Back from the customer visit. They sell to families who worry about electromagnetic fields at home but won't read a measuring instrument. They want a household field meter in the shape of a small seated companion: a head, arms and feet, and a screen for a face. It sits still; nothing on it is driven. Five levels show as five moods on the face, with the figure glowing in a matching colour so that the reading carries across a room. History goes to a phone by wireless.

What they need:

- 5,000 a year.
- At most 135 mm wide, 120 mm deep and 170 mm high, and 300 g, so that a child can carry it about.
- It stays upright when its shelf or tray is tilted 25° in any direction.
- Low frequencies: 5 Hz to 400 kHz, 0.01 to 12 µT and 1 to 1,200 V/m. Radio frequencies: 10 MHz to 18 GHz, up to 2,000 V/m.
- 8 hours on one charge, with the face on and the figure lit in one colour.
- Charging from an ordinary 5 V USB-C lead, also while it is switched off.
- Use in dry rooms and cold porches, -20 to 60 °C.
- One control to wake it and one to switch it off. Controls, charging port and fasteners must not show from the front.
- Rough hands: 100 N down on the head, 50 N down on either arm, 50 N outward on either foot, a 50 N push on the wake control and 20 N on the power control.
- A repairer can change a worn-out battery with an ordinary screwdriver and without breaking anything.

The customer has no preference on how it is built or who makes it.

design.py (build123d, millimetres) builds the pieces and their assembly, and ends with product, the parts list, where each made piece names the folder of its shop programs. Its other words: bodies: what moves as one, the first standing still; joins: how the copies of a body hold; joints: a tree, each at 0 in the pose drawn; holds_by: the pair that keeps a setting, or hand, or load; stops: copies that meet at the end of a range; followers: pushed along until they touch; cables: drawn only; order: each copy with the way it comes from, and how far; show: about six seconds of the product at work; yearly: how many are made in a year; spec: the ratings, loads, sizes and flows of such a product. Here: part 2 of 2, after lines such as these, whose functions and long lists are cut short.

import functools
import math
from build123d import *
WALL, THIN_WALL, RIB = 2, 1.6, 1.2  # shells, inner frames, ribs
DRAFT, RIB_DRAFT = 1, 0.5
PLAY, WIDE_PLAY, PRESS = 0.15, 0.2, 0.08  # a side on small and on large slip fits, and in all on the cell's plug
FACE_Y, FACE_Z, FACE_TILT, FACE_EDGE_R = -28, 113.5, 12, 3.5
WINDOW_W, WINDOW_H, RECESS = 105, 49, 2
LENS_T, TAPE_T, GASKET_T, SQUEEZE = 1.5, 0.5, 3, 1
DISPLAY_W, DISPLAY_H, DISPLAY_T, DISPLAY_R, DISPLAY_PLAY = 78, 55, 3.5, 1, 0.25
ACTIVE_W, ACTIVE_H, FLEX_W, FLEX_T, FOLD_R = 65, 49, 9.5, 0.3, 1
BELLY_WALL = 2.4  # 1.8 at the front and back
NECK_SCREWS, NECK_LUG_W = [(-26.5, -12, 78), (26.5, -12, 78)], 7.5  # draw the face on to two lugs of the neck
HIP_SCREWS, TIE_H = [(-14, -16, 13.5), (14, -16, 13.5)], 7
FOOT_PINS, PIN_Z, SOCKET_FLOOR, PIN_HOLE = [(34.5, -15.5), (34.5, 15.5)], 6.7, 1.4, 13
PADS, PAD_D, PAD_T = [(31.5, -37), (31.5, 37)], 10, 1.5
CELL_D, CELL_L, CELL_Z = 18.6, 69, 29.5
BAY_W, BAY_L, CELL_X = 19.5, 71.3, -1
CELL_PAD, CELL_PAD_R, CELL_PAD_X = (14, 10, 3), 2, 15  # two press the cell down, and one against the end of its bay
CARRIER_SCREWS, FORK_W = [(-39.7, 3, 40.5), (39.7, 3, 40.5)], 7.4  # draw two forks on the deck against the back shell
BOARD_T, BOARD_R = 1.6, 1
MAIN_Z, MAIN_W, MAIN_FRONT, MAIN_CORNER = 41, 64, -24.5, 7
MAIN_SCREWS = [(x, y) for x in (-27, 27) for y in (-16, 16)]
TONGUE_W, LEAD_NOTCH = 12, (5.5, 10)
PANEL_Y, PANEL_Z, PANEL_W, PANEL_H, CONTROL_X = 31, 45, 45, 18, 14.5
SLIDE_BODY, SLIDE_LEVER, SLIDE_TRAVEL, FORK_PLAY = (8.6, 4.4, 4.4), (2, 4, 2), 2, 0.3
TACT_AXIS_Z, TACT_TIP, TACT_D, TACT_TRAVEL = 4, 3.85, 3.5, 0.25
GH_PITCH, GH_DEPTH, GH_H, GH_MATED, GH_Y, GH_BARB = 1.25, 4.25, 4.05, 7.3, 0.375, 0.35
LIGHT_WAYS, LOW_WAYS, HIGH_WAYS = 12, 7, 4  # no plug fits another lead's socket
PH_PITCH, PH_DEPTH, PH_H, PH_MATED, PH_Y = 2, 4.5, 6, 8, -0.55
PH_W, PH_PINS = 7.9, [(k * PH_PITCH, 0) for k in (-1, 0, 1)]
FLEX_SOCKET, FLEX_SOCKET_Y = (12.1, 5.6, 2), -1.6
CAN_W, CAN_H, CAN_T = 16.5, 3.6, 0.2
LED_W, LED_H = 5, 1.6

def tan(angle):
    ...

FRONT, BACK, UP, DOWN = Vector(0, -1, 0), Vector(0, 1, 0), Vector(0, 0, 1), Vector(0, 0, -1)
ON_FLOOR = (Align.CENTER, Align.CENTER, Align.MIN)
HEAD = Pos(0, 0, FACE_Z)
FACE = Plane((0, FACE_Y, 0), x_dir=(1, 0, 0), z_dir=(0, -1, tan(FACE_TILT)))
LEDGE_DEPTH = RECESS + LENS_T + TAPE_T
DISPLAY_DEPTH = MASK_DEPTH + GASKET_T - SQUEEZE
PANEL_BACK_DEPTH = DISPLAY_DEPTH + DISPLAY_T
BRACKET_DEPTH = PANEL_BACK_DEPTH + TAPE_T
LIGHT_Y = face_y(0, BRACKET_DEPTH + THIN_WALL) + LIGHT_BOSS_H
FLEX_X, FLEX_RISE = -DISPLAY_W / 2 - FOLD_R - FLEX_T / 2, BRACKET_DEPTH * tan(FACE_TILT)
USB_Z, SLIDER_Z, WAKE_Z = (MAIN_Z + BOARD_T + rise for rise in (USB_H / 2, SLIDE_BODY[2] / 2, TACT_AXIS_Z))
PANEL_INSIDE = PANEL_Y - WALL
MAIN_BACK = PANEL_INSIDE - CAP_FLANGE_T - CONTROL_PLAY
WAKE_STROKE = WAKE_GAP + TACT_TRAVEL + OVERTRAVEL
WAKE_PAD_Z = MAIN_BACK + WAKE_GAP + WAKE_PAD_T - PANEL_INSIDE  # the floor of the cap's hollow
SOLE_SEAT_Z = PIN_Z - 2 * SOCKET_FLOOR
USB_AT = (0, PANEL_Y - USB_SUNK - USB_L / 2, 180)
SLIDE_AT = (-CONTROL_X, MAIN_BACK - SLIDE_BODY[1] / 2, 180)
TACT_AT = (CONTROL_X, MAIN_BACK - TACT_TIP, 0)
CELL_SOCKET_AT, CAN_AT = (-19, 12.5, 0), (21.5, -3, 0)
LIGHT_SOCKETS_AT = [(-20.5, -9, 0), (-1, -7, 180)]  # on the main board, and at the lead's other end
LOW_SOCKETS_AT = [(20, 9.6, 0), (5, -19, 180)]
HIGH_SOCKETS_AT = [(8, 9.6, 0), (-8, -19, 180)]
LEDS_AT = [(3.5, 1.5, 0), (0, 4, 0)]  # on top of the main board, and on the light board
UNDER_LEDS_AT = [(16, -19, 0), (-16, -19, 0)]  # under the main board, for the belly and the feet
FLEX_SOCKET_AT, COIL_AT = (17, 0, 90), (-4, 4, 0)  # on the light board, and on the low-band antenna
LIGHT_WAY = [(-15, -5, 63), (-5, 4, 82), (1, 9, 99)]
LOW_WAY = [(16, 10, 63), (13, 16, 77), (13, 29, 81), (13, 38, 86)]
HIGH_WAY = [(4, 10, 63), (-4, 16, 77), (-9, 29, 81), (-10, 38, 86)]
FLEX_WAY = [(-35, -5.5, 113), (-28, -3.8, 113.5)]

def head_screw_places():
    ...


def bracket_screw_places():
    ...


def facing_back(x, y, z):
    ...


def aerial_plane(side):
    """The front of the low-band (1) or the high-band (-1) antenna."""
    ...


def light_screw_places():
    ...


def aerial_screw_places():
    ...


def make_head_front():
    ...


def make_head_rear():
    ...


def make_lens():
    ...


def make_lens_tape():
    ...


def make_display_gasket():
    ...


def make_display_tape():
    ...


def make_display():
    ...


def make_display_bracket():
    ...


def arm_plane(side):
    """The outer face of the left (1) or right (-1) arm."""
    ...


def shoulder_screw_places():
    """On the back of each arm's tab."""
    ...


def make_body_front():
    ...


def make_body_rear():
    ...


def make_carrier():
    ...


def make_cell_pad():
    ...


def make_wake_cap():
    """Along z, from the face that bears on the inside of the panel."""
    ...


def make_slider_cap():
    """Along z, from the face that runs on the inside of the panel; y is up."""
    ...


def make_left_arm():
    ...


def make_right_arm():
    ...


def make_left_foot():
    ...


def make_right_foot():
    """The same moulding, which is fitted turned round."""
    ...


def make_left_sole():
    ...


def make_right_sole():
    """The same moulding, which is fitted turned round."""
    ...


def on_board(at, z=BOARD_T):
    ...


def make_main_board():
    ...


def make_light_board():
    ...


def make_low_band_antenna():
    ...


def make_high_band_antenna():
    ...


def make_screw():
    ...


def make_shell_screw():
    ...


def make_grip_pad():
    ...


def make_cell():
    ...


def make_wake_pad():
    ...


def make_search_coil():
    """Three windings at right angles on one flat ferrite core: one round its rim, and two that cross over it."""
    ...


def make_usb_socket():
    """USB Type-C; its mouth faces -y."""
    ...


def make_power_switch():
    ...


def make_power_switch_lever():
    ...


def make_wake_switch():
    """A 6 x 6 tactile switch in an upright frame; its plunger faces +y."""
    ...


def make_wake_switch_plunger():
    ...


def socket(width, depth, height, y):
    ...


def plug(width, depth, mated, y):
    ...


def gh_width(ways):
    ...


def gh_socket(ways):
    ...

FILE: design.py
def gh_plug(ways):
    face = GH_Y + GH_DEPTH / 2 - 0.4
    with BuildPart() as housing:
        add(plug(gh_width(ways), GH_DEPTH, GH_MATED, GH_Y))
        with Locations((0, face - 0.6, 0)):  # frees the key as a latch
            Box(2, 0.4, GH_MATED - 1, align=ON_FLOOR, mode=Mode.SUBTRACT)
        with BuildSketch(Plane.YZ):
            Polygon((face, 1.2), (face + GH_BARB, 2.2), (face, 2.2), align=None)
        extrude(amount=0.8, both=True)
    return housing.part


def make_light_socket():
    return gh_socket(LIGHT_WAYS)


def make_light_plug():
    return gh_plug(LIGHT_WAYS)


def make_low_band_socket():
    return gh_socket(LOW_WAYS)


def make_low_band_plug():
    return gh_plug(LOW_WAYS)


def make_high_band_socket():
    return gh_socket(HIGH_WAYS)


def make_high_band_plug():
    return gh_plug(HIGH_WAYS)


def make_cell_socket():
    with BuildPart() as header:
        add(socket(PH_W, PH_DEPTH, PH_H, PH_Y))
        with Locations(*[(x, y, -1.5) for x, y in PH_PINS]):
            Box(0.5, 0.5, 3.8)
    return header.part


def make_cell_plug():
    return plug(PH_W + PRESS, PH_DEPTH, PH_MATED, PH_Y)


def make_display_socket():
    """The flat cable goes in from -y."""
    width, depth, height = FLEX_SOCKET
    with BuildPart() as housing:
        with Locations((0, FLEX_SOCKET_Y, 0)):
            Box(width, depth, height, align=ON_FLOOR)
        with Locations((0, FLEX_SOCKET_Y - depth / 2, height / 2)):
            Box(FLEX_W + 0.2, 2, FLEX_T + 0.1, mode=Mode.SUBTRACT)
    return housing.part


def make_shield_can():
    with BuildPart() as can:
        Box(CAN_W, CAN_W, CAN_H, align=ON_FLOOR)
        Box(CAN_W - 2 * CAN_T, CAN_W - 2 * CAN_T, CAN_H - CAN_T, align=ON_FLOOR, mode=Mode.SUBTRACT)
    return can.part


def make_mood_led():
    with BuildPart() as led:
        Box(LED_W, LED_W, LED_H, align=ON_FLOOR)
        with Locations((0, 0, LED_H)):
            Cylinder(2, 0.2, mode=Mode.SUBTRACT)
    return led.part


# ---------------------------------------------------------------- assembly

MAIN = Pos(0, 0, MAIN_Z)
LIGHT = HEAD * facing_back(0, LIGHT_Y, 0).location
LOW, HIGH = (HEAD * aerial_plane(side).location for side in (1, -1))
LIGHT_SOCKETS = [board * on_board(at) for board, at in zip((MAIN, LIGHT), LIGHT_SOCKETS_AT)]
LOW_SOCKETS = [board * on_board(at) for board, at in zip((MAIN, LOW), LOW_SOCKETS_AT)]
HIGH_SOCKETS = [board * on_board(at) for board, at in zip((MAIN, HIGH), HIGH_SOCKETS_AT)]


def behind_face(depth, rise=0.0):
    return HEAD * FACE.location * Pos(0, rise, -depth)


def in_panel(x, z):
    return facing_back(x, PANEL_INSIDE, z).location


def driven(at, way, grip):
    """A screw whose head lies on the side way, grip off its boss."""
    return Plane(Vector(at) + way * grip, z_dir=way).location


if __name__ == "__main__":
    screw, shell_screw = make_screw(), make_shell_screw()
    lens_rise = (RECESS + LEDGE_DEPTH) / 2 * tan(FACE_TILT)
    assembly = Compound(children=[
        Pos() * make_body_rear(),  # Body rear-1
        Pos() * make_body_front(),  # Body front-1
        arm_plane(1).location * make_left_arm(),  # Left arm-1
        arm_plane(-1).location * make_right_arm(),  # Right arm-1
        Pos() * make_left_foot(),  # Left foot-1
        Rot(Z=180) * make_right_foot(),  # Right foot-1
        Pos() * make_left_sole(),  # Left sole-1
        Rot(Z=180) * make_right_sole(),  # Right sole-1
        *[Pos(side * x, y, PAD_T) * make_grip_pad() for side in (1, -1) for x, y in PADS],  # Grip pad
        Pos() * make_carrier(),  # Carrier-1
        Location((CELL_X, 0, CELL_Z), (0, 90, 0)) * make_cell(),  # Cell-1
        *[Pos(side * CELL_PAD_X, 0, MAIN_Z - CELL_PAD[2]) * make_cell_pad() for side in (-1, 1)],  # Cell pad
        Plane((BAY_L / 2, 0, CELL_Z), x_dir=BACK, z_dir=(-1, 0, tan(DRAFT))).location * make_cell_pad(),  # Cell pad-3
        MAIN * make_main_board(),  # Main board-1
        MAIN * on_board(USB_AT) * make_usb_socket(),  # USB socket-1
        MAIN * on_board(SLIDE_AT) * make_power_switch(),  # Power switch-1
        MAIN * on_board(SLIDE_AT) * make_power_switch_lever(),  # Power switch lever-1
        MAIN * on_board(TACT_AT) * make_wake_switch(),  # Wake switch-1
        MAIN * on_board(TACT_AT) * make_wake_switch_plunger(),  # Wake switch plunger-1
        MAIN * on_board(CAN_AT) * make_shield_can(),  # Shield can-1
        LIGHT * on_board(FLEX_SOCKET_AT) * make_display_socket(),  # Display socket-1
        MAIN * on_board(CELL_SOCKET_AT) * make_cell_socket(),  # Cell socket-1
        MAIN * on_board(CELL_SOCKET_AT) * make_cell_plug(),  # Cell plug-1
        *[board * on_board(at) * make_mood_led() for board, at in zip((MAIN, LIGHT), LEDS_AT)],  # Mood LED
        *[MAIN * on_board(at, 0) * Rot(Y=180) * make_mood_led() for at in UNDER_LEDS_AT],  # Mood LED
        *[place * make_light_socket() for place in LIGHT_SOCKETS],  # Light socket
        *[place * make_light_plug() for place in LIGHT_SOCKETS],  # Light plug
        *[place * make_low_band_socket() for place in LOW_SOCKETS],  # Low-band socket
        *[place * make_low_band_plug() for place in LOW_SOCKETS],  # Low-band plug
        *[place * make_high_band_socket() for place in HIGH_SOCKETS],  # High-band socket
        *[place * make_high_band_plug() for place in HIGH_SOCKETS],  # High-band plug
        in_panel(CONTROL_X, WAKE_Z) * make_wake_cap(),  # Wake cap-1
        in_panel(CONTROL_X, WAKE_Z) * Pos(0, 0, WAKE_PAD_Z) * make_wake_pad(),  # Wake pad-1
        in_panel(SLIDE_TRAVEL / 2 - CONTROL_X, SLIDER_Z) * make_slider_cap(),  # Slider cap-1
        HEAD * make_head_front(),  # Head front-1
        HEAD * make_head_rear(),  # Head rear-1
        behind_face(RECESS + LENS_T, lens_rise) * make_lens(),  # Lens-1
        behind_face(LEDGE_DEPTH, lens_rise) * make_lens_tape(),  # Lens tape-1
        behind_face(DISPLAY_DEPTH) * make_display_gasket(),  # Display gasket-1
        behind_face(PANEL_BACK_DEPTH) * make_display(),  # Display-1
        behind_face(BRACKET_DEPTH) * make_display_tape(),  # Display tape-1
        HEAD * make_display_bracket(),  # Display bracket-1
        LIGHT * make_light_board(),  # Light board-1
        LOW * make_low_band_antenna(),  # Low-band antenna-1
        HIGH * make_high_band_antenna(),  # High-band antenna-1
        LOW * on_board(COIL_AT) * make_search_coil(),  # Search coil-1
        *[driven((x, y, MAIN_Z), UP, BOARD_T) * screw for x, y in MAIN_SCREWS],  # Screw
        *[HEAD * driven(at, BACK, THIN_WALL) * screw for at in bracket_screw_places()],  # Screw
        *[HEAD * driven(at, BACK, BOARD_T) * screw for at in light_screw_places()],  # Screw
        *[HEAD * driven(at, BACK, BOARD_T) * screw for at in aerial_screw_places()],  # Screw
        *[driven(at, FRONT, WALL) * screw for at in CARRIER_SCREWS],  # Screw
        *[driven(at, BACK, SOCKET_FLOOR) * shell_screw for at in shoulder_screw_places()],  # Shell screw
        *[driven(at, BACK, WALL) * shell_screw for at in HIP_SCREWS],  # Shell screw
        *[driven((side * x, y, SOLE_SEAT_Z), DOWN, 0) * shell_screw for side in (1, -1) for x, y in FOOT_PINS],  # Shell screw
        *[HEAD * driven(at, BACK, WALL) * shell_screw for at in head_screw_places()],  # Shell screw
        *[driven(at, BACK, BELLY_WALL) * shell_screw for at in NECK_SCREWS],  # Shell screw
    ])


def copies(name, first, last=None):
    return [f"{name}-{k}" for k in range(first, (last or first) + 1)]


def put(names, way, travel):
    return {"put": names.split(", ") if isinstance(names, str) else names, "from": list(way), "travel": travel}


def made(folder, material, finish):
    return {"folder": folder, "material": material, "finish": finish}


def bought(name, material, finish, grams):
    return {"bought": name, "material": material, "finish": finish, "grams": grams}


def stop(at, way):
    return ["body", [round(v, 2) for v in Vector(at)], [round(v, 3) for v in Vector(way)]]


def plug_end(place, x, mated, leaving):
    """Where a wire leaves (1) or enters (-1) the plug in the socket at place."""
    return stop((place * Pos(x, 0, mated)).position, place.z_axis.direction * leaving)


def cell_wire(k, finish):
    x, y = -MAIN_W / 2 + LEAD_NOTCH[0] - 2, -k * PH_PITCH
    socket_x, socket_y, _ = CELL_SOCKET_AT
    top = ((x + socket_x + k * PH_PITCH) / 2, (y + socket_y) / 2, MAIN_Z + 16.5)
    way = [stop((x, y, CELL_Z + math.sqrt(CELL_D**2 / 4 - y * y)), UP), stop((x, y, MAIN_Z + 9), UP), stop(top, (0.6, 0.8, 0))]
    return {"d": 1.2, "finish": finish, "through": [*way, plug_end(MAIN * on_board(CELL_SOCKET_AT), k * PH_PITCH, PH_MATED, -1)]}


def flowing(first, points, last):
    """A cable's way from first to last; at each point it heads from the one before to the one after."""
    chain = [Vector(first[1]), *map(Vector, points), Vector(last[1])]
    return [first, *(stop(at, (after - before).normalized()) for before, at, after in zip(chain, chain[1:], chain[2:])), last]


def lead(sockets, colours, way):
    """Wires side by side, from pin to like pin."""
    wires = []
    for k, colour in enumerate(colours):
        x = (k - (len(colours) - 1) / 2) * GH_PITCH
        points = [Vector(at) + Vector(x, 0, 0) for at in way]
        wires.append({"d": 0.9, "finish": f"{colour} pvc", "through": flowing(plug_end(sockets[0], x, GH_MATED, 1), points, plug_end(sockets[1], x, GH_MATED, -1))})
    return wires


def display_flex():
    tail = (behind_face(PANEL_BACK_DEPTH + DISPLAY_T, FLEX_RISE) * Pos(FLEX_X, 0, 0)).position
    mouth = (LIGHT * on_board(FLEX_SOCKET_AT) * Pos(0, FLEX_SOCKET_Y - FLEX_SOCKET[1] / 2 + 0.8, FLEX_SOCKET[2] / 2)).position
    return {"d": FLEX_T, "finish": "#c8801e plastic", "through": flowing(stop(tail, -FACE.z_dir), FLEX_WAY, stop(mouth, (1, 0, 0)))}


SHELL = "#d8d5c0 plastic"  # a light-diffusing grade of PC, satin and unpainted, which the LEDs shine through
MASK = "white plastic"  # white solder mask, which throws the light back into the shell
SLIDE_SWITCH = "slide switch SPDT, right angle, OS102011MA1Q, 12 V 0.1 A, 2 mm travel"
TACT_SWITCH = "tactile switch 6 x 6, right angle, PTS645VL39, 12 V 50 mA, 1.6 N"
MAIN_PARTS = ["USB socket-1", "Power switch-1", "Wake switch-1", "Shield can-1", "Cell socket-1", "Mood LED-1", "Light socket-1", "Low-band socket-1", "High-band socket-1"]

product = {
    "name": "Field meter",
    "yearly": 5000,
    "pieces": {
        "Head front": made("head_front", "PC", SHELL),
        "Head rear": made("head_rear", "PC", SHELL),
        "Body front": made("body_front", "PC", SHELL),
        "Body rear": made("body_rear", "PC", SHELL),
        "Left arm": made("left_arm", "PC", SHELL),
        "Right arm": made("right_arm", "PC", SHELL),
        "Left foot": made("foot", "PC", SHELL),
        "Right foot": made("foot", "PC", SHELL),
        "Left sole": made("sole", "PC", SHELL),
        "Right sole": made("sole", "PC", SHELL),
        "Wake cap": made("wake_cap", "ABS", "#b4b2a2 plastic"),
        "Slider cap": made("slider_cap", "ABS", "#b4b2a2 plastic"),
        "Carrier": made("carrier", "ABS", "white plastic"),
        "Display bracket": made("display_bracket", "ABS", "white plastic"),
        "Lens": made("lens", "acrylic", "#443c42 plastic"),  # smoked, and clear enough to show the display
        "Lens tape": made("lens_tape", "foam", "black foam"),  # acrylic foam tape, adhesive on both faces
        "Display gasket": made("display_gasket", "foam", "black foam"),
        "Display tape": made("display_tape", "foam", "black foam"),  # the same tape as the lens's
        "Cell pad": made("cell_pad", "foam", "black foam"),
        "Main board": made("main_board", "FR4", MASK),
        "Light board": made("light_board", "FR4", MASK),
        "Low-band antenna": made("low_band_antenna", "FR4", MASK),
        "High-band antenna": made("high_band_antenna", "FR4", MASK),
        "Display": bought("TFT display 3.2 inch, 320 x 240, ILI9341 SPI, 3.3 V 70 mA, with 18-way flat tail 35 long", "glass", "#18181c plastic", 28),
        # built in and charged in place; it is changed by opening the shell and lifting the main board
        "Cell": bought("lithium-ion cell 18650, 3.6 V 3.4 Ah, with protection board, 10k thermistor and three leads", "steel can, lithium-ion", "blue plastic", 50),
        "Search coil": bought("three-axis ferrite search coil, surface mount, 17.5 x 16 x 4, 3 x 2.47 mH, 75 ohm, 65 mV per A/m at 125 kHz", "ferrite, copper", "copper", 3),
        "Wake pad": bought("self-adhesive silicone bumper 5 x 4, 50 Shore A", "silicone", "grey rubber", 0.08),
        "Mood LED": bought("RGB LED WS2812B, 5 x 5, 3.5 to 5.3 V 0.2 W", "pa6", "white plastic", 0.15),
        "USB socket": bought("USB Type-C socket, 16 pins, USB4105, 5 V 3 A", "stainless steel", "stainless steel", 0.8),
        "Power switch": bought(SLIDE_SWITCH, "zinc steel", "zinc steel", 0.37),
        "Power switch lever": bought(SLIDE_SWITCH, "pom", "black plastic", 0.04),
        "Wake switch": bought(TACT_SWITCH, "pa6", "black plastic", 0.5),
        "Wake switch plunger": bought(TACT_SWITCH, "pom", "grey plastic", 0.04),
        "Shield can": bought("board shield BMI-S-102, 16.5 x 16.5 x 3.6", "tinned steel", "zinc steel", 0.8),
        "Display socket": bought("flat cable connector FH12-18S-0.5SH, latching", "pa6", "#d9c9a3 plastic", 0.25),
        "Cell socket": bought("connector header JST B3B-PH-K, 3 pins, 2 A", "pa6", "white plastic", 0.2),
        "Cell plug": bought("connector plug JST PHR-3, 3 pins, 2 A", "pa6", "white plastic", 0.15),
        "Light socket": bought("connector header JST BM12B-GHS-TBT, 12 pins, 1 A", "pa6", "#e6dfc8 plastic", 0.5),
        "Light plug": bought("connector plug JST GHR-12V-S, 12 pins, 1 A", "pa6", "white plastic", 0.3),
        "Low-band socket": bought("connector header JST BM07B-GHS-TBT, 7 pins, 1 A", "pa6", "#e6dfc8 plastic", 0.3),
        "Low-band plug": bought("connector plug JST GHR-07V-S, 7 pins, 1 A", "pa6", "white plastic", 0.18),
        "High-band socket": bought("connector header JST BM04B-GHS-TBT, 4 pins, 1 A", "pa6", "#e6dfc8 plastic", 0.18),
        "High-band plug": bought("connector plug JST GHR-04V-S, 4 pins, 1 A", "pa6", "white plastic", 0.12),
        "Grip pad": {"bought": "FOOT 10x1.5", "finish": "grey rubber"},
        "Screw": {"bought": "TAPPING 2.5x8", "finish": "stainless steel"},  # A2, not magnetic
        "Shell screw": {"bought": "TAPPING 2.5x10", "finish": "stainless steel"},
    },
    "bodies": {"body": ["Body rear-1"], "slider": ["Slider cap-1", "Power switch lever-1"], "button": ["Wake cap-1", "Wake pad-1"], "plunger": ["Wake switch plunger-1"]},
    "joins": [
        *[[part, "Main board-1", "solder"] for part in MAIN_PARTS],
        ["Mood LED-2", "Light board-1", "solder"],
        ["Light socket-2", "Light board-1", "solder"],
        ["Display socket-1", "Light board-1", "solder"],
        ["Low-band socket-2", "Low-band antenna-1", "solder"],
        ["Search coil-1", "Low-band antenna-1", "solder"],
        ["High-band socket-2", "High-band antenna-1", "solder"],
        *[[led, "Main board-1", "solder"] for led in copies("Mood LED", 3, 4)],
        *[[f"{kind} plug-{end}", f"{kind} socket-{end}", "snap"] for kind in ("Light", "Low-band", "High-band") for end in (1, 2)],
        ["Cell plug-1", "Cell socket-1", "press"],  # held by its contacts' friction and a small detent
        ["Lens tape-1", "Head front-1", "glue"],
        ["Lens-1", "Lens tape-1", "glue"],
        ["Display tape-1", "Display bracket-1", "glue"],
        ["Display-1", "Display tape-1", "glue"],
        ["Display gasket-1", "Display-1", "glue"],
        ["Wake pad-1", "Wake cap-1", "glue"],
        *[[pad, "Main board-1", "glue"] for pad in copies("Cell pad", 1, 2)],
        ["Cell pad-3", "Carrier-1", "glue"],
        *[[pad, "Left sole-1", "glue"] for pad in copies("Grip pad", 1, 2)],
        *[[pad, "Right sole-1", "glue"] for pad in copies("Grip pad", 3, 4)],
    ],
    "joints": [
        {"name": "power", "type": "slide", "on": "body", "moves": "slider", "at": [-CONTROL_X, PANEL_Y, SLIDER_Z], "axis": [-1, 0, 0], "range": [0, SLIDE_TRAVEL], "holds_by": ["Power switch lever-1", "Power switch-1"]},
        # the bumper and the switch's dome push the cap back, to within its free play
        {"name": "wake", "type": "slide", "on": "body", "moves": "button", "at": [CONTROL_X, PANEL_Y, WAKE_Z], "axis": [0, -1, 0], "range": [0, WAKE_STROKE], "holds_by": "hand"},
        {"name": "click", "type": "slide", "on": "body", "moves": "plunger", "at": [CONTROL_X, MAIN_BACK, WAKE_Z], "axis": [0, -1, 0], "range": [0, TACT_TRAVEL]},
    ],
    "followers": [{"joint": "click", "between": ["Wake switch plunger-1", "Wake pad-1"], "toward": -1}],
    "stops": [
        {"joint": "power", "at": 0, "between": ["Power switch lever-1", "Power switch-1"]},
        {"joint": "power", "at": SLIDE_TRAVEL, "between": ["Power switch lever-1", "Power switch-1"]},
        {"joint": "wake", "at": 0, "between": ["Wake cap-1", "Body rear-1"]},
        {"joint": "wake", "at": WAKE_STROKE, "between": ["Wake cap-1", "Main board-1"]},
        {"joint": "click", "at": TACT_TRAVEL, "between": ["Wake switch plunger-1", "Wake switch-1"]},
    ],
    # Rails
    #   VBUS  5 V, 1.5 A    USB-C socket, through a resettable fuse, to the TP4056 charger (0.6 A, stopped by the cell's thermistor)
    #   VBAT  3.6 V, 0.9 A  protected 3.4 Ah cell, by the cell lead
    #   VSW   3.0 to 4.7 V  either of them, through the load switch that the power slider works
    #   3V8   3.8 V, 0.7 A  MT3608 step-up from VSW, steady until the cell is empty (4.3 V on USB); feeds the four LEDs (0.04 A each at most)
    #   3V3   3.3 V, 0.6 A  AP2112K from 3V8; feeds the ESP32-S3 and the display
    #   3V3A  3.3 V, 0.05 A a second AP2112K, off in sleep; feeds the amplifiers, the log detector and the sampling converter
    # Loads and inputs
    #   display: SPI and a steady backlight, by the twelve-wire light lead to the light board, and on by its flat tail
    #   head LED: chained behind the trunk's three, by the light lead; a filter on the light board keeps its pulses out of the lead
    #   three coil axes (about 50 mV a microtesla) and field plate (about 0.5 mV a V/m): amplified on their board, then by the seven-wire
    #     low-band lead to the sampling converter, whose 1 MHz takes all of 5 Hz to 400 kHz directly
    #   log detector (0.05 to 15 V/m, to 10 GHz) and diode (3 to 2000 V/m, to 18 GHz): by the four-wire high-band lead to that converter
    #   wake button: an input that wakes the controller. There is no motor, so no stop button.
    # Radio, display and LED data pause while the fields are sampled.
    "cables": [
        *[cell_wire(k, finish) for k, finish in ((-1, "red pvc"), (0, "yellow pvc"), (1, "black pvc"))],
        *lead(LIGHT_SOCKETS, ("red", *["white"] * (LIGHT_WAYS - 1)), LIGHT_WAY),
        *lead(LOW_SOCKETS, ("red", *["white"] * (LOW_WAYS - 1)), LOW_WAY),
        *lead(HIGH_SOCKETS, ("red", *["white"] * (HIGH_WAYS - 1)), HIGH_WAY),
        display_flex(),
    ],
    "order": [
        {"group": "main board", "steps": [
            {"put": ["Main board-1"]},
            put(copies("Mood LED", 3, 4), DOWN, 8),
            put(["Power switch-1", "Power switch lever-1"], UP, 8),
            put(["Wake switch-1", "Wake switch plunger-1"], UP, 8),
            put([part for part in MAIN_PARTS if "switch" not in part], UP, 8),
            put(copies("Cell pad", 1, 2), DOWN, 8),
        ]},
        {"group": "chassis", "steps": [
            {"put": ["Carrier-1"]},
            put("Cell pad-3", (-1, 0, 0), 10),
            put("Cell-1", UP, 30),
            put("@main board", UP, 20),
            put(copies("Screw", 1, 4), UP, 12),
            put("Cell plug-1, Light plug-1, Low-band plug-1, High-band plug-1", UP, 10),  # the head's three leads hang on these plugs
            put("Slider cap-1", BACK, 8),  # rides on its lever, in sight, while the chassis slides in level
        ]},
        {"group": "button", "steps": [{"put": ["Wake cap-1"]}, put("Wake pad-1", FRONT, 8)]},
        {"group": "light", "steps": [{"put": ["Light board-1"]}, put("Mood LED-2, Light socket-2, Display socket-1", BACK, 8)]},
        {"group": "screen", "steps": [
            {"put": ["Display bracket-1"]},
            put("@light", BACK, 45),
            put(copies("Screw", 9, 10), BACK, 45),
            put("Display tape-1", FRONT, 10),
            put("Display-1", FRONT, 15),  # its tail is latched into the light board here, on the bench
            put("Display gasket-1", FRONT, 10),
        ]},
        {"group": "face", "steps": [
            {"put": ["Head front-1"]},
            put("Lens tape-1", FRONT, 10),
            put("Lens-1", FRONT, 10),
            put("@screen", BACK, 40),
            put(copies("Screw", 5, 8), BACK, 25),
        ]},
        {"group": "low band", "steps": [{"put": ["Low-band antenna-1"]}, put("Search coil-1, Low-band socket-2", BACK, 8)]},
        {"group": "high band", "steps": [{"put": ["High-band antenna-1"]}, put("High-band socket-2", BACK, 8)]},
        {"put": ["Body rear-1"]},
        put("@button", FRONT, 50),
        put("@chassis", FRONT, 75),
        put(copies("Screw", 15, 16), FRONT, 45),
        put("Body front-1", FRONT, 45),
        put("Left arm-1", arm_plane(1).z_dir, 20),
        put("Right arm-1", arm_plane(-1).z_dir, 20),
        put(copies("Shell screw", 1, 4), BACK, 55),
        put("Left foot-1, Right foot-1", DOWN, 25),
        put("Left sole-1, Right sole-1", DOWN, 10),
        put(copies("Shell screw", 5, 8), DOWN, 15),
        put(copies("Grip pad", 1, 4), DOWN, 5),
        put("@face", FRONT, 65),
        put(copies("Shell screw", 13, 14), BACK, 50),  # the face now stands fast, and both hands are free for the leads
        put("Light plug-2", BACK, 15),
        put("@low band", BACK, 15),
        put("@high band", BACK, 15),
        put(copies("Screw", 11, 14), BACK, 15),
        put("Low-band plug-2, High-band plug-2", BACK, 10),
        put("Head rear-1", BACK, 50),  # a plain cover, with no lead on it
        put(copies("Shell screw", 9, 12), BACK, 60),
    ],
    "show": [
        {"move": {"power": SLIDE_TRAVEL}, "light": False, "seconds": 0.8},
        {"move": {"power": 0}, "seconds": 0.8},
        {"move": {"wake": WAKE_STROKE}, "seconds": 0.5},
        {"move": {"wake": 0}, "seconds": 0.4},
        {"light": True, "seconds": 2.5},
        {"move": {"wake": WAKE_STROKE}, "seconds": 0.5},
        {"move": {"wake": 0}, "light": False, "seconds": 0.5},
    ],
    # In use the LEDs glow in one colour (4 x 18 mA); display 70, controller 55 and sensors 33 make 0.23 A at 3.8 V, or 0.97 W from the
    # cell, of whose 12.2 Wh the step-up can use 90%: 11 hours in a warm room. With all LEDs at their limit it is 8.2.
    "spec": {
        "size": [120, 105, 150], "grams": 300, "volts": 3.6, "watts": 1, "run_hours": 8,
        "loads": [
            {"on": "Head rear-1", "newtons": 100, "way": list(DOWN)},
            *[{"on": f"{side} arm-1", "newtons": 50, "way": list(DOWN)} for side in ("Left", "Right")],
            *[{"on": f"{side} foot-1", "newtons": 50, "way": [way, 0, 0]} for side, way in (("Left", 1), ("Right", -1))],
            {"joint": "wake", "newtons": 50},
            {"joint": "power", "newtons": 20},
        ],
    },
}
